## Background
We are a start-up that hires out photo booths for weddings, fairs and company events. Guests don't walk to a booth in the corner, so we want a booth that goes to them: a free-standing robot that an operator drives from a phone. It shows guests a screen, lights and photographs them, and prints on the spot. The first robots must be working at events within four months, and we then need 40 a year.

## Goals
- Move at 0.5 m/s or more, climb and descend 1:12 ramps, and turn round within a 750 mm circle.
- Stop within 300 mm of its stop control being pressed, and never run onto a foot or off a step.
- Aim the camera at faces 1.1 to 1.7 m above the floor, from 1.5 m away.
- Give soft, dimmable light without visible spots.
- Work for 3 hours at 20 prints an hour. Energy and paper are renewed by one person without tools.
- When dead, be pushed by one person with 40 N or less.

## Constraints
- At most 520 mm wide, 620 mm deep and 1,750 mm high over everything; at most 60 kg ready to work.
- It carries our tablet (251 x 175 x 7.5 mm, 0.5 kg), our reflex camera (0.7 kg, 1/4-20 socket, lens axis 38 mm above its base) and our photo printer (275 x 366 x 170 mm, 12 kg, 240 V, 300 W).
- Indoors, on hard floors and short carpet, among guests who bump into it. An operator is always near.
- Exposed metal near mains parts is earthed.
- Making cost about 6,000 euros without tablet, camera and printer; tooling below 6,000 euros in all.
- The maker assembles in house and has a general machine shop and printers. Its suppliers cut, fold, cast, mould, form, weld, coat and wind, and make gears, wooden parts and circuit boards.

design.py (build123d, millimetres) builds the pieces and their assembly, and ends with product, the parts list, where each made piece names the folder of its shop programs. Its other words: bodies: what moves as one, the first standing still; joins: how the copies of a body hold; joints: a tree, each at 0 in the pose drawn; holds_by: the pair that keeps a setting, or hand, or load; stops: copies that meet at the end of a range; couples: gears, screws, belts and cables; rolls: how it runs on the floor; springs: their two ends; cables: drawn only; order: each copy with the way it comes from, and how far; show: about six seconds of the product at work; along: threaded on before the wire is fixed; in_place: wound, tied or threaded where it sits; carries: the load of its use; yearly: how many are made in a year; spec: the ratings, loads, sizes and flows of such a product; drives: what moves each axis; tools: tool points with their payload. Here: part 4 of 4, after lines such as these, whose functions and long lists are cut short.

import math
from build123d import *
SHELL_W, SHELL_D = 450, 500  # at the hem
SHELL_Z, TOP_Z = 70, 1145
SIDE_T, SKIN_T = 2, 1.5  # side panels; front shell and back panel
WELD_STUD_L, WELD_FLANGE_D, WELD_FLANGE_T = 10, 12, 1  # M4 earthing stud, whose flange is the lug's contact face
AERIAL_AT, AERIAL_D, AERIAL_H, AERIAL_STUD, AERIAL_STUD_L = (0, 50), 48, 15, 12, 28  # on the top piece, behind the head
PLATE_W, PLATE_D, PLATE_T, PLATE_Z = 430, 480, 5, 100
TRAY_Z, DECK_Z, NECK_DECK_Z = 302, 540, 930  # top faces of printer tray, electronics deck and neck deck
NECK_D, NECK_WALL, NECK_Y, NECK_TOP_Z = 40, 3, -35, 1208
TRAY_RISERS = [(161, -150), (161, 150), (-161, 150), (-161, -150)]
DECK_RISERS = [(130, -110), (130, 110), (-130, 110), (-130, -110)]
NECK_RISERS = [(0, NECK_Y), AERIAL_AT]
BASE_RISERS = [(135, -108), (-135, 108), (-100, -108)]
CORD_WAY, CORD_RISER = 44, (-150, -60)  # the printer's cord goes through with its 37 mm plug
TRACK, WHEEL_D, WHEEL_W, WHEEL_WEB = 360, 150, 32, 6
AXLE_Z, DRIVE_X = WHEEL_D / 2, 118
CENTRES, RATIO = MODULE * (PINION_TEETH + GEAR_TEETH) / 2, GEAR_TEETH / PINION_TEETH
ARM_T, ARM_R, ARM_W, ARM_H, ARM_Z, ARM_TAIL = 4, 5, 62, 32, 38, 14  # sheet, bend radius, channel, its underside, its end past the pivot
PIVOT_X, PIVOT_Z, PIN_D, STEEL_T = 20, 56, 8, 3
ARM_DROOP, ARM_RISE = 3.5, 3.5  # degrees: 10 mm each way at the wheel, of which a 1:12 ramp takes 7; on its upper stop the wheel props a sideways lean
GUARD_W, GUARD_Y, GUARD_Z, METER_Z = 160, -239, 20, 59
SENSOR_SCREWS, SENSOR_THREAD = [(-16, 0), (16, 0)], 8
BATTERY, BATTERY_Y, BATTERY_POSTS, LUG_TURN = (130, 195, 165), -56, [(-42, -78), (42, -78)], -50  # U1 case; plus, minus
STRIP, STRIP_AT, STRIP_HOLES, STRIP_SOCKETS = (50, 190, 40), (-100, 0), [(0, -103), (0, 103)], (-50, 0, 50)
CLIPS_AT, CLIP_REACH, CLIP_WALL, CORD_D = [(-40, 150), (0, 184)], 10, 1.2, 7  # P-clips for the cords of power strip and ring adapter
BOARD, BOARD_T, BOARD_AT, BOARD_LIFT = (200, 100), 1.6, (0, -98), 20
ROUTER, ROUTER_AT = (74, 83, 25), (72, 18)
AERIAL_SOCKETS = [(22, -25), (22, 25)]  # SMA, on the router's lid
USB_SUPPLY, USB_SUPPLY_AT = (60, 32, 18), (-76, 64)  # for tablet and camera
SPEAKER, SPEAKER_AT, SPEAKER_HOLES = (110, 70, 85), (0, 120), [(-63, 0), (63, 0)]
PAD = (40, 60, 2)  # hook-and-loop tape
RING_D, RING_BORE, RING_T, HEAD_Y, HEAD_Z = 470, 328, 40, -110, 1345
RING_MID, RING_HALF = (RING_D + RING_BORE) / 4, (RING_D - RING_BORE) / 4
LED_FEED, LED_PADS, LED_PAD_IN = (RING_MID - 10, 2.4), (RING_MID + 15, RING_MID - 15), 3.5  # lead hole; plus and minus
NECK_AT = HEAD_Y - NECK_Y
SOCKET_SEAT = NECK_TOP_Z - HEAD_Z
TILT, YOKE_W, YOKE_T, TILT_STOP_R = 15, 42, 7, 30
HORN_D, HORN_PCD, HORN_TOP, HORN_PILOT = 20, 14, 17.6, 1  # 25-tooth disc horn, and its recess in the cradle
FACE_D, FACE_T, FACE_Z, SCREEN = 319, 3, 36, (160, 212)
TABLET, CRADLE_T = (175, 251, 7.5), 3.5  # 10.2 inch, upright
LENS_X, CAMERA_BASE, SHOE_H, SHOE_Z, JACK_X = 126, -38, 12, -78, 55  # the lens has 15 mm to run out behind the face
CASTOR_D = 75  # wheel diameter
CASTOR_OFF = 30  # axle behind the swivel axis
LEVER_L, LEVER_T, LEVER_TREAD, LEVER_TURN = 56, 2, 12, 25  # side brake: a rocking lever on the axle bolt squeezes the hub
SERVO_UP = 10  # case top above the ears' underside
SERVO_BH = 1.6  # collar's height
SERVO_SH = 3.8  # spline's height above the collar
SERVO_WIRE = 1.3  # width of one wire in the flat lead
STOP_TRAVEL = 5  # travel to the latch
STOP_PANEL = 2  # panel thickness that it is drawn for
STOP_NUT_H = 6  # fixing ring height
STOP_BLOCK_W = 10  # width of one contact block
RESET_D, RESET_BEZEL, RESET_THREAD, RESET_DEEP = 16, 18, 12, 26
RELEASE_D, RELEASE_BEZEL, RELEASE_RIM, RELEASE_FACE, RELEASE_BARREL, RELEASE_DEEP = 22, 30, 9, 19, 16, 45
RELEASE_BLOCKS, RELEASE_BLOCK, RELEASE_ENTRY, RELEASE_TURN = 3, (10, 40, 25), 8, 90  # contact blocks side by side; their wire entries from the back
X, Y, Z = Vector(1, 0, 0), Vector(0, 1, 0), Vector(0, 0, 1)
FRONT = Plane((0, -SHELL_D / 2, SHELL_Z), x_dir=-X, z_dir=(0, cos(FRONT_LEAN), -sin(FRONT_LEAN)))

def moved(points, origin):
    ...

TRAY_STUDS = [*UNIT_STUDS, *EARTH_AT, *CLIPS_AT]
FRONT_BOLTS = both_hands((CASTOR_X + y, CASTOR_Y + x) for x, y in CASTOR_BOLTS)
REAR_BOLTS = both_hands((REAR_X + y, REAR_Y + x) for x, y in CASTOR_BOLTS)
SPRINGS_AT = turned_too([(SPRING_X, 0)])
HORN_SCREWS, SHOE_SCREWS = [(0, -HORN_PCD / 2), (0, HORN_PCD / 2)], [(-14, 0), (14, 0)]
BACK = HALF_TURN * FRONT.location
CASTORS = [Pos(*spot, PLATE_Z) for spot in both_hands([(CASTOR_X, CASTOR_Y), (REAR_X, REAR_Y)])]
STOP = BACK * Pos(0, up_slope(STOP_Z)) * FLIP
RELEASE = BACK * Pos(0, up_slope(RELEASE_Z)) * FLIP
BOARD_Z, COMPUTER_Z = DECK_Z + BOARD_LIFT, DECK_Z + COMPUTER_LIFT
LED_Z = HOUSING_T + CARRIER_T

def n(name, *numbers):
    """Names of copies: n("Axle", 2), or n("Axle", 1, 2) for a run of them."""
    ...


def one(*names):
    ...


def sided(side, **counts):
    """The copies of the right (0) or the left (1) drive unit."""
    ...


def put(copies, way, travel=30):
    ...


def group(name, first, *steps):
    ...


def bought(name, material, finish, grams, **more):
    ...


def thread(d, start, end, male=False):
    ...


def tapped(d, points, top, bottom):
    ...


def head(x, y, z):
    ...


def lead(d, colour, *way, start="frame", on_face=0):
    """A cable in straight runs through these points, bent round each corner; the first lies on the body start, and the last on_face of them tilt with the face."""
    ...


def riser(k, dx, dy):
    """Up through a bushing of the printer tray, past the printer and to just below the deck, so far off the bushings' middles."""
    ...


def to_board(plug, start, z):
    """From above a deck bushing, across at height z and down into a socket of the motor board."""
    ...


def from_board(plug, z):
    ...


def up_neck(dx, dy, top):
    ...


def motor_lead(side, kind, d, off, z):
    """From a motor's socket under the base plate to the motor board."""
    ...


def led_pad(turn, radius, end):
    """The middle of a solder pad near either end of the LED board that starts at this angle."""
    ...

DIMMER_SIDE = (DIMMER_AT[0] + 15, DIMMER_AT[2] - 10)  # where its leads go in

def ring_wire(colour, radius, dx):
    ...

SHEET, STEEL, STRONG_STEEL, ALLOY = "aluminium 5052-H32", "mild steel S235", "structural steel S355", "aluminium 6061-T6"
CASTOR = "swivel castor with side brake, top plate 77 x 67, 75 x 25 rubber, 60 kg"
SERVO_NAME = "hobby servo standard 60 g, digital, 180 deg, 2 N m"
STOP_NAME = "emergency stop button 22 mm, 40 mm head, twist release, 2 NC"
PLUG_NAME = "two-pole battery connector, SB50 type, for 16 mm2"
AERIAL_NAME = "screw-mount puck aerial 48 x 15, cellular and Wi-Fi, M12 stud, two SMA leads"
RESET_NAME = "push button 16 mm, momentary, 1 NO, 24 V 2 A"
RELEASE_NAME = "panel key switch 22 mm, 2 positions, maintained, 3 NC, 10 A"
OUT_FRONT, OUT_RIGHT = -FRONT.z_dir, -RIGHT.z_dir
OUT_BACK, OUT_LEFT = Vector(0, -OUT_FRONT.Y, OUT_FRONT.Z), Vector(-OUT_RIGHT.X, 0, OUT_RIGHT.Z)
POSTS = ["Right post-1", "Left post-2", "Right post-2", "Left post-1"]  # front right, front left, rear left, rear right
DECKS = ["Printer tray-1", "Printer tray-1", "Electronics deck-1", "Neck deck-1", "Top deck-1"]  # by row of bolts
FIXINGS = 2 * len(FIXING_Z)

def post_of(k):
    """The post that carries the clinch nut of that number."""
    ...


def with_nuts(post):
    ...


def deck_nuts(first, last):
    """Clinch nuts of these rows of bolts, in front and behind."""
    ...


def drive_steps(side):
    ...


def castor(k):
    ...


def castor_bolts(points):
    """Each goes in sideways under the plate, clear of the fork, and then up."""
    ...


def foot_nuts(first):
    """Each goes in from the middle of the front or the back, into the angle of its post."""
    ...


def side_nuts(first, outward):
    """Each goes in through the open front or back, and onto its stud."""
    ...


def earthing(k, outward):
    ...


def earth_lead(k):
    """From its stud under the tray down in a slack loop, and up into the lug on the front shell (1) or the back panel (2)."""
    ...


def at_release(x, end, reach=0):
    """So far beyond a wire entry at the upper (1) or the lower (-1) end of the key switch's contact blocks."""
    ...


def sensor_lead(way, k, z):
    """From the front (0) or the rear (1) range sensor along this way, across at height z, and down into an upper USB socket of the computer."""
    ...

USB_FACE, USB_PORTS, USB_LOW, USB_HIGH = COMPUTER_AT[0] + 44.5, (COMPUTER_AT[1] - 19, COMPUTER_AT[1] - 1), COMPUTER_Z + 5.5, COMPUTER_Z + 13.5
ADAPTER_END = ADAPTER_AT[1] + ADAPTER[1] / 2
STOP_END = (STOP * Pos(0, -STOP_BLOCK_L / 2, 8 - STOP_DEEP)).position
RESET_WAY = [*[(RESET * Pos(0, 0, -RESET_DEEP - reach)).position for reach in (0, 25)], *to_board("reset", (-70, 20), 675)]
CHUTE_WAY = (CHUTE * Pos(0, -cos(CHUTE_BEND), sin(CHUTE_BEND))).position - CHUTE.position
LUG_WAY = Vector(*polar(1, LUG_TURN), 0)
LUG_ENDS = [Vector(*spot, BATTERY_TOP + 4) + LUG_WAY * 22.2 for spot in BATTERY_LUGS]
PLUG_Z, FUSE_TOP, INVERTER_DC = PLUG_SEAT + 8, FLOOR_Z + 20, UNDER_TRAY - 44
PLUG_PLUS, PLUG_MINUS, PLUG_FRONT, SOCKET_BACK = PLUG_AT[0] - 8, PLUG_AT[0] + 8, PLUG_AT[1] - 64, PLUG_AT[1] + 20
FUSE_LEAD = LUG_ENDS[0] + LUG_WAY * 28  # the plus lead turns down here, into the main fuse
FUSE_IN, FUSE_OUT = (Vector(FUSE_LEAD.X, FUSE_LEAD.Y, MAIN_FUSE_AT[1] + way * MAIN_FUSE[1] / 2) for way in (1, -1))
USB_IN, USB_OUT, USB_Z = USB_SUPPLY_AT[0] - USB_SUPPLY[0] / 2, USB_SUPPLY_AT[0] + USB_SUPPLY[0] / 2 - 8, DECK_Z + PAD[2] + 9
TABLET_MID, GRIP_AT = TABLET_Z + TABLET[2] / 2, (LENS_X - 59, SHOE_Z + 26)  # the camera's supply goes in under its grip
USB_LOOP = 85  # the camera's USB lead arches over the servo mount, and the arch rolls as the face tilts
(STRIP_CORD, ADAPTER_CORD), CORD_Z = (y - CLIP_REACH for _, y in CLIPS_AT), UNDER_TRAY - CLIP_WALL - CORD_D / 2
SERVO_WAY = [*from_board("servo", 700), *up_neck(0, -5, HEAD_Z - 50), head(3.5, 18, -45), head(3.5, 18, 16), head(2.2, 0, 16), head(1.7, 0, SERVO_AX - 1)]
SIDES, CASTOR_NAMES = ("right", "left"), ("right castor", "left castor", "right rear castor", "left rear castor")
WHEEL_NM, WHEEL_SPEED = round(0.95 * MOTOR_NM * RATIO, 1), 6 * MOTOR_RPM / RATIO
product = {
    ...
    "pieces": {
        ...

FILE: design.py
        "Drive wheel": bought("drive wheel 150 x 32, non-marking rubber on an aluminium centre, 80 kg", "aluminium", "black rubber", 520),
        "Castor plate": bought(CASTOR, "zinc steel", "zinc steel", 153),
        "Castor fork": bought(CASTOR, "zinc steel", "zinc steel", 194),
        "Castor wheel": bought(CASTOR, "rubber", "black rubber", 92),
        "Castor lever": bought(CASTOR, "zinc steel", "black paint", 16),
        "Arm bush": bought("flanged plain bush 8 x 10 x 5.5, flange 15, plastic", "filled pa6 with solid lubricant", "dark grey plastic", 0.37),
        "Voltage display": bought("snap-in panel voltmeter 12 V, red LED", "ABS", "#5a0d0a plastic", 10),
        "Range sensor": bought("solid-state time-of-flight range sensor, 120 x 65 deg, 50 to 2000 mm, 15 frames a second, USB 5 V 0.25 A", "ABS", "black plastic", 20,
                               threads=tapped(3, SENSOR_SCREWS, 0, SENSOR_THREAD)),
        "Base bushing": bought("nylon snap bushing for a 20 mm hole, 5 mm panel", "PA6", "black plastic", 1, flexible=True),
        "Deck bushing": bought("nylon snap bushing for a 25 mm hole, 2 mm panel", "PA6", "black plastic", 1, flexible=True),
        "Cord bushing": bought("nylon snap bushing for a 44 mm hole, 2 mm panel", "PA6", "black plastic", 3, flexible=True),
        "Battery": bought("sealed lead-acid battery 12 V 35 Ah, U1 case with handle", "ABS", "dark grey plastic", 10600, threads=tapped(6, BATTERY_POSTS, BATTERY[2] + 3, BATTERY[2] - 7)),
        "Battery lug": bought("tubular cable lug M6, 16 mm2", "copper", "tin", 5),
        "Earth stud": bought("earthing weld stud M4 x 10 with a 12 mm flange, aluminium", SHEET, "aluminium", 0.6, threads=[thread(4, (0, 0, 0), (0, 0, WELD_STUD_L - WELD_FLANGE_T), True)]),
        "Earth lug": bought("ring terminal M4, 1.5 mm2", "copper", "tin", 1),
        "Terminal cover": bought("clip-on insulating cover for an M6 battery terminal", "PVC", "black plastic", 3),
        "Cord clip": bought("nylon P-clip for a 7 mm cord, M4", "PA6", "black plastic", 0.7),
        "Battery strap": bought("webbing strap 25 mm with cam buckle, 0.8 m", "polyester webbing", "black fabric", 45, flexible=True),
        "Printer strap": bought("webbing strap 25 mm with cam buckle, 1.2 m", "polyester webbing", "black fabric", 55, flexible=True),
        "Battery socket": bought(PLUG_NAME, "PC", "red plastic", 35),
        "Battery plug": bought(PLUG_NAME, "PC", "red plastic", 35),
        "Main fuse": bought("covered in-line fuse holder with 100 A MIDI fuse, 32 V", "PA6", "black plastic", 55),
        "Fuse block": bought("six-way blade fuse block with return bar, 32 V", "PA6", "black plastic", 120),
        "Tape pad": bought("self-adhesive hook-and-loop tape 40 x 60", "PA6", "black fabric", 3),
        "Ring adapter": bought("desktop mains adapter 240 V to 12 V 5 A, class II", "PC", "black plastic", 230),
        "Inverter": bought("sine-wave inverter 12 V to 240 V 600 W, with switch, fan, fuse and thermal cut-out", "aluminium", "#2b4f8c paint", 1450),
        "Power strip": bought("three-way power strip 240 V 10 A with switch and fuse", "PC", "white plastic", 220),
        "Mains plug": bought("moulded earthed mains plug 240 V 10 A", "PVC", "black plastic", 35),
        "Printer": bought("dye-sublimation photo printer, 6 inch roll, 240 V 300 W, with ribbon and paper", "ABS", "dark grey plastic", 12000),
        "Printer plug": bought("right-angled IEC C13 plug", "PVC", "black plastic", 25),
        "USB plug": bought("right-angled USB B plug", "PVC", "black plastic", 8),
        "Computer": bought("single-board computer 85 x 56, 5 V 2.5 A", "FR4", "green plastic", 55),
        "Router": bought("cellular Wi-Fi router 12 V 5 W, with two SMA sockets", "aluminium", "dark grey paint", 130),
        "Aerial": bought(AERIAL_NAME, "ABS", "black plastic", 60, threads=[thread(AERIAL_STUD, (0, 0, 0), (0, 0, -AERIAL_STUD_L), True)]),
        "Aerial nut": bought(AERIAL_NAME, "brass", "nickel", 3, threads=tapped(AERIAL_STUD, [(0, 0)], 3, 0)),
        "USB supply": bought("potted step-down converter 12 V to 5 V 5 A, two USB A outlets", "ABS", "black plastic", 50),
        "Speaker": bought("powered loudspeaker 12 V 15 W", "ABS", "black plastic", 420),
        **{piece: bought("male-female hexagon standoff M4 x 10 + 8, 7 across flats, brass", "brass", "brass", 3.61,
                         threads=[thread(4, (0, 0, -1.05), (0, 0, -8), True), thread(4, (0, 0, 10), (0, 0, 2))]) for piece in ("Back standoff", "Printer stop", "Battery stop")},
        "Stop button": bought(STOP_NAME, "pa6", "black plastic", 14, threads=[thread(22, (0, 0, -13), (0, 0, -0.5), True)]),
        "Stop head": bought(STOP_NAME, "pa6", "red plastic", 14),
        "Stop nut": bought(STOP_NAME, "pa6", "grey plastic", 4, threads=[thread(22, (0, 0, -STOP_PANEL - STOP_NUT_H), (0, 0, -STOP_PANEL))]),
        "Stop contacts": bought(STOP_NAME, "pa6", "grey plastic", 28),
        "Reset button": bought(RESET_NAME, "stainless steel 303", "stainless steel", 14, threads=[thread(RESET_D, (0, 0, 0), (0, 0, -RESET_THREAD), True)]),
        "Reset nut": bought(RESET_NAME, "brass", "nickel", 4, threads=tapped(RESET_D, [(0, 0)], 3, 0)),
        "Release switch": bought(RELEASE_NAME, "pa6", "black plastic", 12, threads=[thread(RELEASE_D, (0, 0, -SKIN_T), (0, 0, -RELEASE_BARREL), True)]),
        "Release lock": bought(RELEASE_NAME, "zinc alloy", "chrome", 16),
        "Release nut": bought(RELEASE_NAME, "pa6", "grey plastic", 3, threads=tapped(RELEASE_D, [(0, 0)], -STOP_PANEL - STOP_NUT_H, -STOP_PANEL)),
        "Release contacts": bought(RELEASE_NAME, "pa6", "grey plastic", 42),
        "Pot magnet": bought("countersunk ferrite pot magnet 20 x 6, M4, 27 N", "steel", "zinc steel", 9),
        **{piece: bought("knurled thumb screw DIN 464 M4 x 8, head 16 x 9.5", "stainless steel 303", "stainless steel", 8, threads=[thread(4, (0, 0, 0), (0, 0, -8), True)])
           for piece in ("Hood screw", "Hatch screw", "Battery keeper", "Printer keeper")},
        "Thumb screw": bought("knurled thumb screw M5 x 16, with collar, head 20 x 11.5", "stainless steel 303", "stainless steel", 16, threads=[thread(5, (0, 0, 0), (0, 0, -16), True)]),
        "Dimmer": bought("rotary LED dimmer with switch, 12 V 8 A", "ABS", "black plastic", 25),
        "Servo": bought(SERVO_NAME, "pa6, glass-filled", "black plastic", 58.8),
        "Servo output": bought(SERVO_NAME, "brass", "brass", 1.2, threads=tapped(3, [(0, 0)], SERVO_UP + SERVO_BH + SERVO_SH, SERVO_UP + SERVO_BH - 1)),
        "Servo horn": bought("aluminium disc horn 20 mm, 25 teeth, M3", "aluminium", "aluminium", 3, threads=tapped(3, HORN_SCREWS, HORN_TOP, HORN_TOP - 3.5)),
        "Tilt pivot": bought("shoulder screw ISO 7379 6 x 12, M5", "alloy steel 42CrMo4", "blackened steel", 6.5, threads=[thread(5, (0, 0, 0), (0, 0, -9.5), True)]),
        "Tablet": bought("tablet 10.2 inch with touchscreen and front camera", "aluminium", "#050507 plastic", 490),
        "Camera": bought("reflex camera with 18-55 mm lens, and a USB-fed DC coupler in place of its cell", "PC", "black plastic", 665, threads=tapped(6.35, [(0, 0)], 0, 6)),
        "Camera shoe": bought("click-in quick-release shoe for 38 mm plates, with M4 brass inserts", "PA6-GF30", "black plastic", 30, threads=tapped(4, SHOE_SCREWS, 0, 6)),
        "Camera plate": bought("quick-release plate 38 x 40", "aluminium", "dark grey paint", 20),
        "Camera screw": bought("camera screw 1/4-20 UNC x 7", "stainless steel 303", "stainless steel", 4, threads=[thread(6.35, (0, 0, 0), (0, 0, -7), True)]),
    },
    "bodies": {
        "frame": ["Base plate-1"],
        **{f"{name} wheel": sided(side, Axle=1, Axle_bearing_inner=2, Axle_spacer=3, Gear_key=1, Hub_key=1, Wheel_gear=1, Wheel_hub=1, End_washer=1, End_screw=1, Drive_wheel=1, Wheel_screw=4)
           for side, name in enumerate(SIDES)},
        **{f"{name} pinion": sided(side, Motor_shaft=1, Pinion=1, Pinion_screw=1) for side, name in enumerate(SIDES)},
        **{f"{name} arm": sided(side, Drive_arm=1, Arm_bush=2, Gearbox_screw=4, Gear_cover=1, Gear_case=1, Dowel=2, Case_screw=4, Gear_motor=1, Motor_screw=4, Axle_bearing_outer=2)
           for side, name in enumerate(SIDES)},
        **{f"{name} fork": [f"Castor fork-{k}"] for k, name in enumerate(CASTOR_NAMES, 1)},
        **{f"{name} wheel": [f"Castor wheel-{k}"] for k, name in enumerate(CASTOR_NAMES, 1)},
        **{f"{name} lever": [f"Castor lever-{k}"] for k, name in enumerate(CASTOR_NAMES, 1)},
        "face": [*one("Cradle", "Servo output", "Servo horn", "Spline screw", "Tilt bearing outer", "Tablet", "Face disc", "Camera shoe", "Camera plate", "Camera screw", "Camera"),
                 *n("Horn screw", 1, 2), *n("Shoe screw", 1, 2), *n("Face magnet", 1, 8)],
        "stop head": ["Stop head-1"],
        "release lock": ["Release lock-1"],
    },
    "joins": [
        *[[f"Post nut-{k}", post_of(k), "press"] for k in range(1, 2 * FIXINGS + 1)],
        *[[f"Deck nut-{k + 1}", DECKS[k // 2 % len(DECKS)], "press"] for k in range(4 * len(DECKS))],
        *[[copy, "Printer tray-1", "press"] for copy in n("Tray stud", 1, len(TRAY_STUDS))],
        ["Earth stud-1", "Front shell-1", "weld"], ["Earth stud-2", "Back panel-1", "weld"],  # shot on inside, on a masked spot; they leave no mark outside
        *[[copy, "Electronics deck-1", "press"] for copy in n("Board standoff", 1, 6) + n("Computer standoff", 1, 4) + n("Speaker stud", 1, 2)],
        *[[copy, f"Side panel-{side + 1}", "press"] for side in (0, 1) for copy in sided(side, Side_stud=8)],
        *[[copy, "Print chute-1", "press"] for copy in n("Chute nut", 1, 2)],
        *[[copy, "Back panel-1", "press"] for copy in n("Hatch nut", 1, 4)],
        *[[copy, "Printer tray-1", "press"] for copy in n("Keeper nut", 1, 2)],
        *[[copy, "LED carrier-1", "press"] for copy in n("Ring stud", 1, 4)],
        *[[copy, "Ring mounting-1", "press"] for copy in n("Thumb insert", 1, 2)],  # these and the servo mount's are knurled and melted in
        *[[copy, "Servo mount-1", "press"] for copy in n("Hood insert", 1, 4) + n("Tilt insert", 1, 2)],
        *[[copy, f"Gear cover-{side + 1}", "press"] for side in (0, 1) for copy in sided(side, Dowel=2) + [f"Axle bearing outer-{2 * side + 1}"]],
        *[[copy, f"Drive arm-{side + 1}", "press"] for side in (0, 1) for copy in sided(side, Arm_bush=2)],
        *[[copy, "Neck-1", "clamp"] for copy in n("Neck clamp", 1, 2)],
        *[[copy, "Front shell-1", "glue"] for copy in n("Strike plate", 1, FIXINGS)],  # they take their places from the magnets while the glue sets
        *[[f"Strike plate-{k}", f"Pot magnet-{k}", "magnet"] for k in range(1, FIXINGS + 1)],
        *[[f"Face magnet-{k}", "Cradle-1", "glue"] for k in range(1, 5)],
        *[[f"Face magnet-{k}", "Face disc-1", "glue"] for k in range(5, 9)],
        *[[f"Face magnet-{k}", f"Face magnet-{k + 4}", "magnet"] for k in range(1, 5)],
        # Each pad is two self-adhesive halves that hook together and can be parted
        *[[f"Tape pad-{k}", copy, "glue"] for k, pair in enumerate((("Base plate", "Ring adapter"), ("Electronics deck", "Router"), ("Electronics deck", "USB supply"), ("Battery", "Main fuse")), 1)
          for copy in one(*pair)],
        # The straps are drawn tight by their cam buckles
        ["Battery strap-1", "Base plate-1", "tie"], ["Battery strap-1", "Battery-1", "tie"], ["Printer strap-1", "Printer tray-1", "tie"], ["Printer strap-1", "Printer-1", "tie"],
        # The plugs are held by their sockets' contact springs, and come out by hand
        ["Mains plug-1", "Inverter-1", "press"], ["Mains plug-2", "Power strip-1", "press"], ["Mains plug-3", "Power strip-1", "press"],
        ["Printer plug-1", "Printer-1", "press"], ["USB plug-1", "Printer-1", "press"],
        *[[copy, "Base plate-1", "snap"] for copy in n("Base bushing", 1, 3)],
        *[[f"Deck bushing-{k}", tray, "snap"] for k, tray in enumerate(["Printer tray-1"] * len(TRAY_RISERS) + ["Electronics deck-1"] * len(DECK_RISERS) + ["Neck deck-1"] * len(NECK_RISERS), 1)],
        ["Cord bushing-1", "Printer tray-1", "snap"],
        ["Tablet-1", "Cradle-1", "rests"],  # it stands on the slide's floor, behind the lips
        ["Diffuser-1", "Ring housing-1", "snap"], ["Voltage display-1", "Front guard-1", "snap"], ["Camera plate-1", "Camera shoe-1", "snap"],
        *[[f"Terminal cover-{k}", f"Battery lug-{k}", "snap"] for k in (1, 2)],
        ["Tilt bearing outer-1", "Cradle-1", "glue"],  # retaining compound
        # Medium thread locker. The other screws in tapped metal of the base, the drive units and the frame get it too, and aren't listed
        *[[f"{screw}-{k}", f"{held}-{k}", "glue"] for screw, held in (("End screw", "Axle"), ("Pinion screw", "Pinion")) for k in (1, 2)],
    ],
    "joints": [
        # A flat floor holds the arms at 0; they drop below that only where the floor lies lower than the castors, as at a ramp's foot or a sill.
        *[{"name": f"{name} arm", "type": "hinge", "on": "frame", "moves": f"{name} arm", "at": [hand * PIVOT_X, 0, PIVOT_Z], "axis": [0, -hand, 0], "range": [-ARM_DROOP, ARM_RISE]}
          for name, hand in zip(SIDES, (1, -1))],
        *[{"name": f"{name} {part}", "type": "hinge", "on": f"{name} arm", "moves": f"{name} {part}", "at": [hand * x, hand * y, AXLE_Z], "axis": [1, 0, 0]}
          for part, x, y in (("wheel", TRACK / 2, 0), ("pinion", DRIVE_X, CENTRES)) for name, hand in zip(SIDES, (1, -1))],
        *[{"name": f"{name} swivel", "type": "hinge", "on": "frame", "moves": f"{name} fork", "at": list(place.position), "axis": [0, 0, 1]} for name, place in zip(CASTOR_NAMES, CASTORS)],
        *[{"name": f"{name} wheel", "type": "hinge", "on": f"{name} fork", "moves": f"{name} wheel", "at": [place.position.X, place.position.Y - CASTOR_OFF, CASTOR_D / 2], "axis": [1, 0, 0]}
          for name, place in zip(CASTOR_NAMES, CASTORS)],
        *[{"name": f"{name} brake", "type": "hinge", "on": f"{name} fork", "moves": f"{name} lever", "at": [place.position.X, place.position.Y - CASTOR_OFF, CASTOR_D / 2], "axis": [1, 0, 0],
           "range": [0, LEVER_TURN], "holds_by": [f"Castor lever-{k}", f"Castor fork-{k}"]} for k, (name, place) in enumerate(zip(CASTOR_NAMES, CASTORS), 1)],
        {"name": "tilt", "type": "hinge", "on": "frame", "moves": "face", "at": [0, HEAD_Y, HEAD_Z], "axis": [1, 0, 0], "range": [-TILT, TILT]},
        {"name": "stop button", "type": "slide", "on": "frame", "moves": "stop head", "at": list(STOP.position), "axis": list(-OUT_BACK), "range": [0, STOP_TRAVEL], "holds_by": ["Stop head-1", "Stop button-1"]},
        {"name": "release key", "type": "hinge", "on": "frame", "moves": "release lock", "at": list(RELEASE.position), "axis": list(-OUT_BACK), "range": [0, RELEASE_TURN],
         "holds_by": ["Release lock-1", "Release switch-1"]},
    ],
    "stops": [{"joint": f"{name} arm", "at": angle, "between": [f"Drive arm-{k}", f"{stop}-{k}"]}
              for k, name in enumerate(SIDES, 1) for angle, stop in ((-ARM_DROOP, "Stop washer"), (ARM_RISE, "Spring post"))],
    "couples": [{"follows": f"{name} pinion", "drive": f"{name} wheel", "ratio": -RATIO, "between": [f"Pinion-{k}", f"Wheel gear-{k}"]} for k, name in enumerate(SIDES, 1)],
    "springs": [{"copy": f"Arm spring-{k}", "from": [f"{name} arm", [*spot, ARM_Z + ARM_T]], "to": ["frame", [*spot, PLATE_Z]]} for k, (name, spot) in enumerate(zip(SIDES, SPRINGS_AT), 1)],
    "rolls": {"along": [0, -1, 0], "wheels": [["right wheel", "Drive wheel-1"], ["left wheel", "Drive wheel-2"], *[[f"{name} wheel", f"Castor wheel-{k}"] for k, name in enumerate(CASTOR_NAMES, 1)]]},
    # Wheels: 1.5 N m x 64 / 24 x 0.95, and 8 N m at the 11 A limit; 75 rpm is 0.59 m/s. Tilt: a third of the servo's stall torque, at the speed that the controller allows.
    "drives": [
        *[{"joint": f"{name} wheel", "by": [f"Gear motor-{k}", f"Motor shaft-{k}"], "rated": WHEEL_NM, "peak": 8, "speed": WHEEL_SPEED, "brake": False} for k, name in enumerate(SIDES, 1)],
        {"joint": "tilt", "by": ["Servo-1", "Servo output-1"], "rated": 0.65, "peak": 2, "speed": 30, "brake": False},
    ],
    "tools": [{"on": "Cradle-1", "at": list(head(0, 0, FACE_Z)), "payload_kg": 0}],
    "carries": [{"on": ["Printer tray-1"], "newtons": 120}],  # the printer
    # Rails:
    #   12 V battery, 35 Ah: 100 A main fuse on the battery itself, battery connector, 16 mm2 to the inverter (60 A at full power) and on to the fuse block.
    #   12 V from the fuse block: motor board 25 A (4 mm2), speaker 5 A, USB supply 5 A, router 3 A, voltage display 1 A.
    #   5 V 5 A from the USB supply: tablet (2.4 A) and the camera's DC coupler (2 A), each by a lead up the neck.
    #   12 V drive rail on the motor board: 20 A fuse and the drive relay; the controller reads each shunt through an amplifier and limits each motor to 11 A.
    #   Stop circuit, 12 V: the stop button's first contact and the key switch's third feed a self-holding relay, and that feeds the drive relay. After a stop only the reset button closes it again.
    #   The second contact tells the controller, which shuts the bridges and the servo's pulse off; it reads the drive rail back, and won't start if that stayed up.
    #   5 V 3 A on the motor board: controller, shunt amplifiers, encoders, and the computer by the network-style lead that also carries the serial link.
    #   5 V 0.5 A from the computer's USB: the two range sensors, each by its own lead.
    #   6 V 3 A on the motor board, behind the relay: tilt servo (2.6 A at stall).
    #   240 V 600 W from the inverter, on sheathed cords: power strip, printer, ring adapter.
    #   Its earth goes to the printer tray, and from there to front shell and back panel; the side panels have theirs through their studs and the bare posts.
    #   12 V 5 A from the ring adapter: dimmer and the four LED boards (2.2 A).
    # The servo's three-core lead (brown, red, orange) carries 6 V and its pulse.
    # Each gear motor has a 2 x 1.5 mm2 lead from its bridge and a four-core lead from its encoder; there is no fan but the inverter's.
    # The robot drives only while the operator holds a control on the phone, and while the sensor on that side finds floor and nothing within 0.4 m of the hem.
    # The controller ramps at 0.5 m/s2, stops for a sensor at 1.5 m/s2 (33 N m, 0.2 m with the delay), and halts after 0.5 s without a command.
    # Stopped or dead, one relay's resting contacts lay 4.7 ohms across each motor: it halts from 0.59 m/s in 0.2 m, with 31 N m of the 43 that would lift the rear castors.
    # A second relay drops a second later and shorts the resistors, which slows it to 0.03 m/s on a 1:12 ramp; the castors' side brakes park it.
    # The key switch opens both brake circuits and the stop circuit: the robot is then pushed with about 20 N, and can't be driven.
    "cables": [
        lead(7, "red", LUG_ENDS[0], FUSE_LEAD, FUSE_IN),  # battery to main fuse
        lead(7, "red", FUSE_OUT, FUSE_OUT - Z * 32, (45, -214, 146), (PLUG_PLUS, -214, PLUG_Z), (PLUG_PLUS, PLUG_FRONT, PLUG_Z)),  # on to the plug
        lead(7, "black", LUG_ENDS[1], LUG_ENDS[1] + LUG_WAY * 32, (PLUG_MINUS, -214, 190), (PLUG_MINUS, -214, PLUG_Z), (PLUG_MINUS, PLUG_FRONT, PLUG_Z)),
        *[lead(7, colour, (x, SOCKET_BACK, PLUG_Z), (x, -70, PLUG_Z), (x, -70, 205), (end, 104, 205), (end, 104, INVERTER_DC))
          for colour, x, end in (("red", PLUG_PLUS, 105), ("black", PLUG_MINUS, 149))],  # socket to inverter
        lead(7, "red", (105, 113, 263), (105, 138, 263), (105, 138, 190), (-88, 138, 190), (-88, -120, 190), (-160, -120, 190), (-160, -120, FUSE_TOP)),  # on to the fuse block
        lead(7, "black", (149, 113, 263), (149, 165, 263), (149, 165, 178), (-100, 165, 178), (-100, -132, 178), (-196, -132, 178), (-196, -132, FUSE_TOP)),
        lead(8, "black", (-160, -160, FUSE_TOP), (-160, -160, 200), *riser(3, 4, 0), *to_board("supply", riser(3, 4, 0)[-1], 610)),
        lead(4, "grey", (-178, -166, FUSE_TOP), (-178, -166, 200), *riser(3, -4, -5), (-134, -115, 645), (72, 74, 645), (72, 74, 552), (72, 59.5, 552)),  # router
        lead(4, "grey", (-196, -160, FUSE_TOP), (-196, -160, 160), *riser(3, -4, 5), (-134, -105, 600), (-75, 105, 600), (-55, 105, 600)),  # speaker
        lead(4, "grey", (-178, -145, FUSE_TOP), (-178, -145, 200), *riser(3, -8, 0), (-138, -110, 585), (-124, USB_SUPPLY_AT[1], 585), (-124, USB_SUPPLY_AT[1], USB_Z),
             (USB_IN, USB_SUPPLY_AT[1], USB_Z)),  # USB supply
        lead(4, "grey", (0, GUARD_Y + 14, METER_Z), (0, -190, METER_Z), (-10, -110, 80), *[(*BASE_RISERS[2], z) for z in (80, 155)], (-178, -112, 155), (-178, -112, FUSE_TOP)),  # display
        motor_lead("right", "motor", 6, -3, 630), motor_lead("right", "encoder", 4, 4, 618), motor_lead("left", "motor", 6, -3, 605), motor_lead("left", "encoder", 4, 4, 632),
        lead(5, "yellow", STOP_END, STOP_END + (BACK * Pos(0, -40)).position - BACK.position, (-40, 70, 790), *to_board("stop", (-50, 20), 660)),  # four cores, for both contacts, on a five-way plug
        *[lead(1.6, "yellow", *[Vector(point) + X * dx for point in RESET_WAY]) for dx in (-1.25, 1.25)],  # the reset button's two wires
        lead(6, "black", at_release(0, -1), at_release(0, -1, 32), *to_board("release", (50, 20), 665)),  # four cores of 1 mm2, for both brake circuits
        lead(4, "yellow", at_release(-RELEASE_BLOCK[0], 1), at_release(-RELEASE_BLOCK[0], 1, 60), STOP_END + X * STOP_BLOCK_W * 0.7),  # two cores, into the stop circuit
        sensor_lead([(35, -140, 86), (130, -106, 86), (130, -106, 175), (165, -115, 215), *riser(0, 7, 0)], 0, 645),
        sensor_lead([(-50, 215, 135), (-130, 170, 135), *riser(2, 6, 0)], 1, 588),
        *[lead(3, "black", (x, y, DECK_Z + PAD[2] + ROUTER[2] + 10), (x, y, 740), *[(dx, AERIAL_AT[1], z) for z in (NECK_DECK_Z - 50, TOP_Z - AERIAL_STUD_L + 10)])
          for (x, y), dx in zip(moved(AERIAL_SOCKETS, ROUTER_AT), (-1.7, 1.7))],  # the router's two aerial leads
        lead(5, "blue", *from_board("computer", 620), (-62, 36.5, 620), (-62, 36.5, COMPUTER_Z + BOARD_T + 8.5)),
        lead(5, "blue", (-7.5, 30, 554), (43, 28, 553.5)),  # Ethernet
        lead(4, "grey", (116, -190, 361.5), (146, -190, 361.5), (146, -150, 400), (146, -126, 478), (124, -110, 512), (124, -110, 592), (20, USB_PORTS[0], 592), (20, USB_PORTS[0], USB_LOW),
             (USB_FACE, USB_PORTS[0], USB_LOW)),  # printer USB
        lead(CORD_D, "white", (143, -115, 270), (143, -142, 270), (143, -142, 218), (128, 60, 218), (20, STRIP_CORD, 218), (20, STRIP_CORD, CORD_Z), (CLIPS_AT[0][0] - 12, STRIP_CORD, CORD_Z),
             (STRIP_AT[0], STRIP_CORD, 280), (STRIP_AT[0], 95, 280)),  # inverter to strip
        lead(CORD_D, "black", (-122, -191, 362), (-146, -191, 362), (-146, -115, 362), *[(CORD_RISER[0] - 8, CORD_RISER[1], z) for z in (362, 205)],
             (STRIP_AT[0], -50, 205), (STRIP_AT[0], -50, 240)),  # printer mains
        lead(CORD_D, "black", (-10, ADAPTER_END, 123), (-10, ADAPTER_END + 28, 123), (-10, ADAPTER_END + 28, 180), (50, ADAPTER_CORD, 225), (50, ADAPTER_CORD, CORD_Z), (-55, ADAPTER_CORD, CORD_Z),
             (-55, ADAPTER_CORD, 215), (STRIP_AT[0], 50, 205), (STRIP_AT[0], 50, 240)),  # adapter mains
        lead(2.5, "green", (114.8, 160, 298.5), (127, 160, 298.5), (127, 135, 285), (127, 95, 285)),  # earth bond
        earth_lead(1), earth_lead(2),  # the front shell's lead parts at a bullet connector, which isn't drawn
        lead(4, "black", (10, ADAPTER_END, 123), (10, ADAPTER_END + 22, 123), (60, 200, 160), (150, 180, 200), *riser(1, 0, 0), (130, 110, 600), *up_neck(5, 0, NECK_TOP_Z + 7),
             head(85, SOCKET_SEAT + 7, NECK_AT), head(85, SOCKET_SEAT + 7, DIMMER_SIDE[1]), head(DIMMER_SIDE[0], SOCKET_SEAT + 7, DIMMER_SIDE[1])),  # ring power
        ring_wire("red", LED_PADS[0], -1), ring_wire("black", LED_PADS[1], 1),
        *[lead(1.2, colour, led_pad(turn, radius, 1), led_pad(turn + 90, radius, 0)) for turn in (-90, 0, 90) for colour, radius in zip(("red", "black"), LED_PADS)],  # soldered links
        lead(4, "grey", (USB_FACE, USB_PORTS[1], USB_LOW), (24, USB_PORTS[1], USB_LOW), (24, USB_PORTS[1], 700), *up_neck(0, 5, HEAD_Z + USB_LOOP),
             head(33, USB_LOOP, SHOE_Z), head(33, 4.5, SHOE_Z), head(LENS_X - 69, 4.5, SHOE_Z), on_face=2),  # camera USB
        lead(3, "black", (0, 100, DECK_Z + SPEAKER[2]), (0, 100, 680), *up_neck(-5, 0, HEAD_Z + 40), head(20, 90, -70), head(JACK_X, 140, -10), head(JACK_X, 140, TABLET_MID),
             head(JACK_X, TABLET[1] / 2 - 4, TABLET_MID), on_face=3),  # tablet audio
        lead(3, "black", (USB_OUT, USB_SUPPLY_AT[1] - 8, USB_Z), *[(-26, USB_SUPPLY_AT[1] - 8, z) for z in (USB_Z, 690)], *up_neck(6, -6, HEAD_Z - 56), head(44, -56, NECK_AT + 6),
             head(60, -100, -50), head(0, -139, 6), head(0, -139, TABLET_MID), head(0, 6 - TABLET[1] / 2, TABLET_MID), on_face=3),  # tablet supply
        lead(3, "black", (USB_OUT, USB_SUPPLY_AT[1] + 8, USB_Z), *[(-26, USB_SUPPLY_AT[1] + 8, z) for z in (USB_Z, 690)], *up_neck(6, 6, HEAD_Z - 61), head(36, -61, NECK_AT - 6),
             head(60, -92, -84), head(GRIP_AT[0], -62, GRIP_AT[1]), head(GRIP_AT[0], CAMERA_BASE, GRIP_AT[1]), on_face=2),  # camera supply
        *[lead(SERVO_WIRE, colour, *[Vector(point) + X * SERVO_WIRE * k for point in SERVO_WAY]) for k, colour in enumerate(("brown", "red", "orange"), -1)],
    ],
    "order": [
        {"put": ["Base plate-1"]},
        put("Socket block-1", Z), put(n("Block screw", 1, 2), -Z), put(n("Base bushing", 1, 3), Z, 10),
        put("Pivot bracket-1", -Z), put(n("Pivot screw", 1, 4), -Z),
        put(n("Spring post", 1, 2), -Z), put(n("Spring screw", 1, 2), Z, 15), put(n("Arm spring", 1, 2), -Z, 70),
        *drive_steps(0), *drive_steps(1),
        *[put(castor(k), -Z) for k in (1, 2, 3, 4)], *castor_bolts(FRONT_BOLTS + REAR_BOLTS), put(n("Castor nut", 1, 16), Z),
        put("Front guard-1", -Z), put(n("Guard screw", 1, 2), -Z, 10), put("Voltage display-1", -Y, 20), put("Range sensor-1", Y, 10), put(n("Sensor screw", 1, 2), -Y, 12),
        *[{"put": [f"Battery rail-{k}"], "path": [[0, 0, 8.5], [6 * hand, 0, 0], [0, 0, 60]]} for k, hand in ((1, 1), (2, -1))],
        put(n("Rail screw", 1, 10), Z, 10),
        put(one("Fuse block", "Tape pad") + n("Battery stop", 1, 2), Z), put(n("Fuse screw", 1, 2), Z), put("Ring adapter-1", Z),
        put(one("Battery socket", "Battery plug"), Z), put(n("Socket washer", 1, 2), Z), put(n("Socket screw", 1, 2), Z),
        *[with_nuts(post) for post in POSTS],
        put(["@right post 2"], Z), put(["@left post 1"], Z), put(n("Foot bolt", 3, 4), -Z), *foot_nuts(3),
        group("tray", "Printer tray-1", *deck_nuts(1, 2), put(n("Keeper nut", 1, 2), -Z, 5), put(n("Tray stud", 1, len(TRAY_STUDS)), Z, 15), put(n("Printer stop", 1, 2), Z, 15),
              put(n("Deck bushing", 1, 4) + one("Cord bushing"), Z, 10),
              put(one("Inverter", "Power strip") + n("Cord clip", 1, 2) + n("Earth lug", 1, 3), -Z), put(n("Tray nut", 1, len(TRAY_STUDS) + 2), -Z, 12),
              put("Mains plug-1", -Y, 20), put(n("Mains plug", 2, 3), -Z, 20)),
        group("deck", "Electronics deck-1", *deck_nuts(3, 3), put(n("Board standoff", 1, 6) + n("Computer standoff", 1, 4) + n("Speaker stud", 1, 2), -Z), put(n("Deck bushing", 5, 8), Z, 10),
              put([*one("Motor board", "Computer", "Speaker"), *n("Tape pad", 2, 3)], Z), put(n("Board screw", 1, 6) + n("Computer screw", 1, 4) + n("Speaker nut", 1, 2), Z, 15),
              put(one("Router", "USB supply"), Z)),
        group("neck deck", "Neck deck-1", *deck_nuts(4, 4), put(n("Deck bushing", 9, 10), Z, 10), put("Neck clamp-1", Z), put(n("Clamp screw", 1, 2), -Z, 15)),
        group("top", "Top deck-1", *deck_nuts(5, 5), put("Neck clamp-2", -Z), put(n("Clamp screw", 3, 4), Z, 15), put("Top piece-1", Z), put(n("Top screw", 1, 4), -Z, 15),
              put("Aerial-1", Z), put("Aerial nut-1", -Z, 12)),
        put("@tray", -Y, 100), put("@deck", -Y, 100), put("@neck deck", -Y, 100), put("@top", -Y, 100), put(n("Frame screw", 11, 20), OUT_BACK, 15),
        put(["@right post 1"], -Y, 60), put(["@left post 2"], -Y, 60), put(n("Frame screw", 1, 10), OUT_FRONT, 15), put(n("Foot bolt", 1, 2), -Z), *foot_nuts(1),
        put("Neck-1", Z, 230), put(n("Pinch screw", 1, 2), -Y, 50),
        group("right side", "Side panel-1", put(n("Side stud", 1, 8), OUT_RIGHT, 15)), put("@right side", OUT_RIGHT), *side_nuts(1, OUT_RIGHT),
        group("left side", "Side panel-2", put(n("Side stud", 9, 16), OUT_LEFT, 15)), put("@left side", OUT_LEFT), *side_nuts(9, OUT_LEFT),
        put(n("Back standoff", 1, FIXINGS), OUT_BACK, 12),
        group("chute", "Print chute-1", put(n("Chute nut", 1, 2), -OUT_BACK, 5)),
        group("hatch", "Printer hatch-1", put("@chute", CHUTE_WAY, 110), put(n("Chute screw", 1, 2), OUT_BACK, 8)),

        group("back", "Back panel-1", put(n("Hatch nut", 1, 4), -OUT_BACK, 5), *earthing(2, OUT_BACK), put(one("Stop button", "Stop head", "Reset button"), OUT_BACK),
              put("Stop nut-1", -OUT_BACK, 15), put("Stop contacts-1", -OUT_BACK, 15), put("Reset nut-1", -OUT_BACK),
              put(one("Release switch", "Release lock"), OUT_BACK), put("Release nut-1", -OUT_BACK, 20), put("Release contacts-1", -OUT_BACK, 15),
              put("Range sensor-2", -OUT_BACK, 10), put(n("Sensor screw", 3, 4), OUT_BACK, 12)),
        put("@back", OUT_BACK, 60), put(n("Back screw", 1, FIXINGS), OUT_BACK, 12), put("@hatch", OUT_BACK), put(n("Hatch screw", 1, 4), OUT_BACK, 12),
        put(n("Pot magnet", 1, FIXINGS), OUT_FRONT, 12), put(n("Magnet screw", 1, FIXINGS), OUT_FRONT, 15),
        group("battery", "Battery-1", put(n("Battery lug", 1, 2), Z, 10), put(n("Terminal screw", 1, 2), Z, 15), put(n("Terminal cover", 1, 2), Z, 15),
              put("Tape pad-4", -Y, 10), put("Main fuse-1", -Y, 10)),
        put("@battery", -Y, 300), put("Battery angle-1", -Y, 100), put(n("Battery keeper", 1, 2), Z, 10),
        {"put": ["Battery strap-1"], "in_place": "tied"},
        group("carrier", "LED carrier-1", put(n("Ring stud", 1, 4), -Y)),
        group("ring", "Ring housing-1", put("@carrier", -Y, 45), put(n("Ring washer", 1, 4), Y, 10), put(n("Ring screw", 1, 4), Y, 10),
              put(n("LED board", 1, 4), -Y), put(n("LED screw", 1, 8), -Y), put("Diffuser-1", -Y, 15)),
        group("cradle", "Cradle-1", put(one("Tilt bearing outer", "Tilt bearing inner"), X, 12), put(n("Face magnet", 1, 4), -Y, 10), put("Camera shoe-1", Z, 15), put(n("Shoe screw", 1, 2), -Z, 15)),
        # The tilt joint is built on the bench, where a straight driver reaches its screws; the ring goes over it afterwards.
        group("yoke", "Servo mount-1", put(n("Hood insert", 1, 4), Y, 10), put(n("Tilt insert", 1, 2), X, 10),
              put(one("Servo", "Servo output"), -X), put(n("Servo screw", 1, 4), -X, 12), put("Servo horn-1", -X, 8),
              {"put": ["@cradle"], "path": [[-HORN_PILOT - 0.2, 0, 0], [0, -140, 0]]}, put(["Spline screw-1", *n("Horn screw", 1, 2)], -X, 15), put(one("Tilt pivot", "Tilt stop"), X, 25),
              put("Tablet-1", Z, 260)),
        group("head", "Ring mounting-1", put(n("Thumb insert", 1, 2), -X, 10), put("Dimmer-1", Y, 8), put(n("Dimmer screw", 1, 2), Y, 12), put("@yoke", Z, 60), put("Thumb screw-2", -X, 18),
              put("@ring", -Y, 70), put(n("Stud washer", 1, 4), Y, 15), put(n("Ring nut", 1, 4), Y, 15)),
        put("@head", Z, 70), put("Thumb screw-1", -X, 18),
        group("camera", "Camera-1", put("Camera plate-1", -Z, 10), put("Camera screw-1", -Z, 12)), put("@camera", Y, 130),
        group("face disc", "Face disc-1", put(n("Face magnet", 5, 8), Y, 5)), put("@face disc", -Y, 20),
        put("Hood-1", Y, 130), put(n("Hood screw", 1, 4), Y, 12),
        put("Printer-1", -Y, 420), put(n("Printer keeper", 1, 2), Z, 10), {"put": ["Printer strap-1"], "in_place": "tied"}, put(one("Printer plug", "USB plug"), -Y, 20),
        group("front", "Front shell-1", *earthing(1, OUT_FRONT), put(n("Strike plate", 1, FIXINGS), -OUT_FRONT, 15)),
        {"put": ["@front"], "path": [list(OUT_FRONT * 12), list(FRONT.y_dir * -30), list(OUT_FRONT * 80)]},
    ],
    "show": [
        {"light": True, "seconds": 0.3},
        {"move": {"roll": -150}, "seconds": 0.8},
        {"move": {f"{name} swivel": 180 for name in CASTOR_NAMES}, "seconds": 0.6},
        {"move": {"roll": 500}, "seconds": 1.8},
        {"move": {"tilt": TILT}, "seconds": 0.7},
        {"move": {"tilt": -TILT}, "seconds": 1.1},
        {"move": {"tilt": 0}, "seconds": 0.7},
    ],
    "spec": {"size": [SHELL_W + 20, None, HEAD_Z + RING_D / 2], "grams": 51000, "volts": 12, "run_hours": 3,
             # A push of 60 N on the head rolls or tips the robot; the guard takes a foot's knock.
             "loads": [{"on": "LED carrier-1", "newtons": 60, "way": [0, 1, 0], "at": list(head(0, RING_MID, LED_Z))},
                       {"on": "Front guard-1", "newtons": 200, "way": [0, 1, 0], "at": [0, GUARD_Y, GUARD_Z + 5]}]},
}
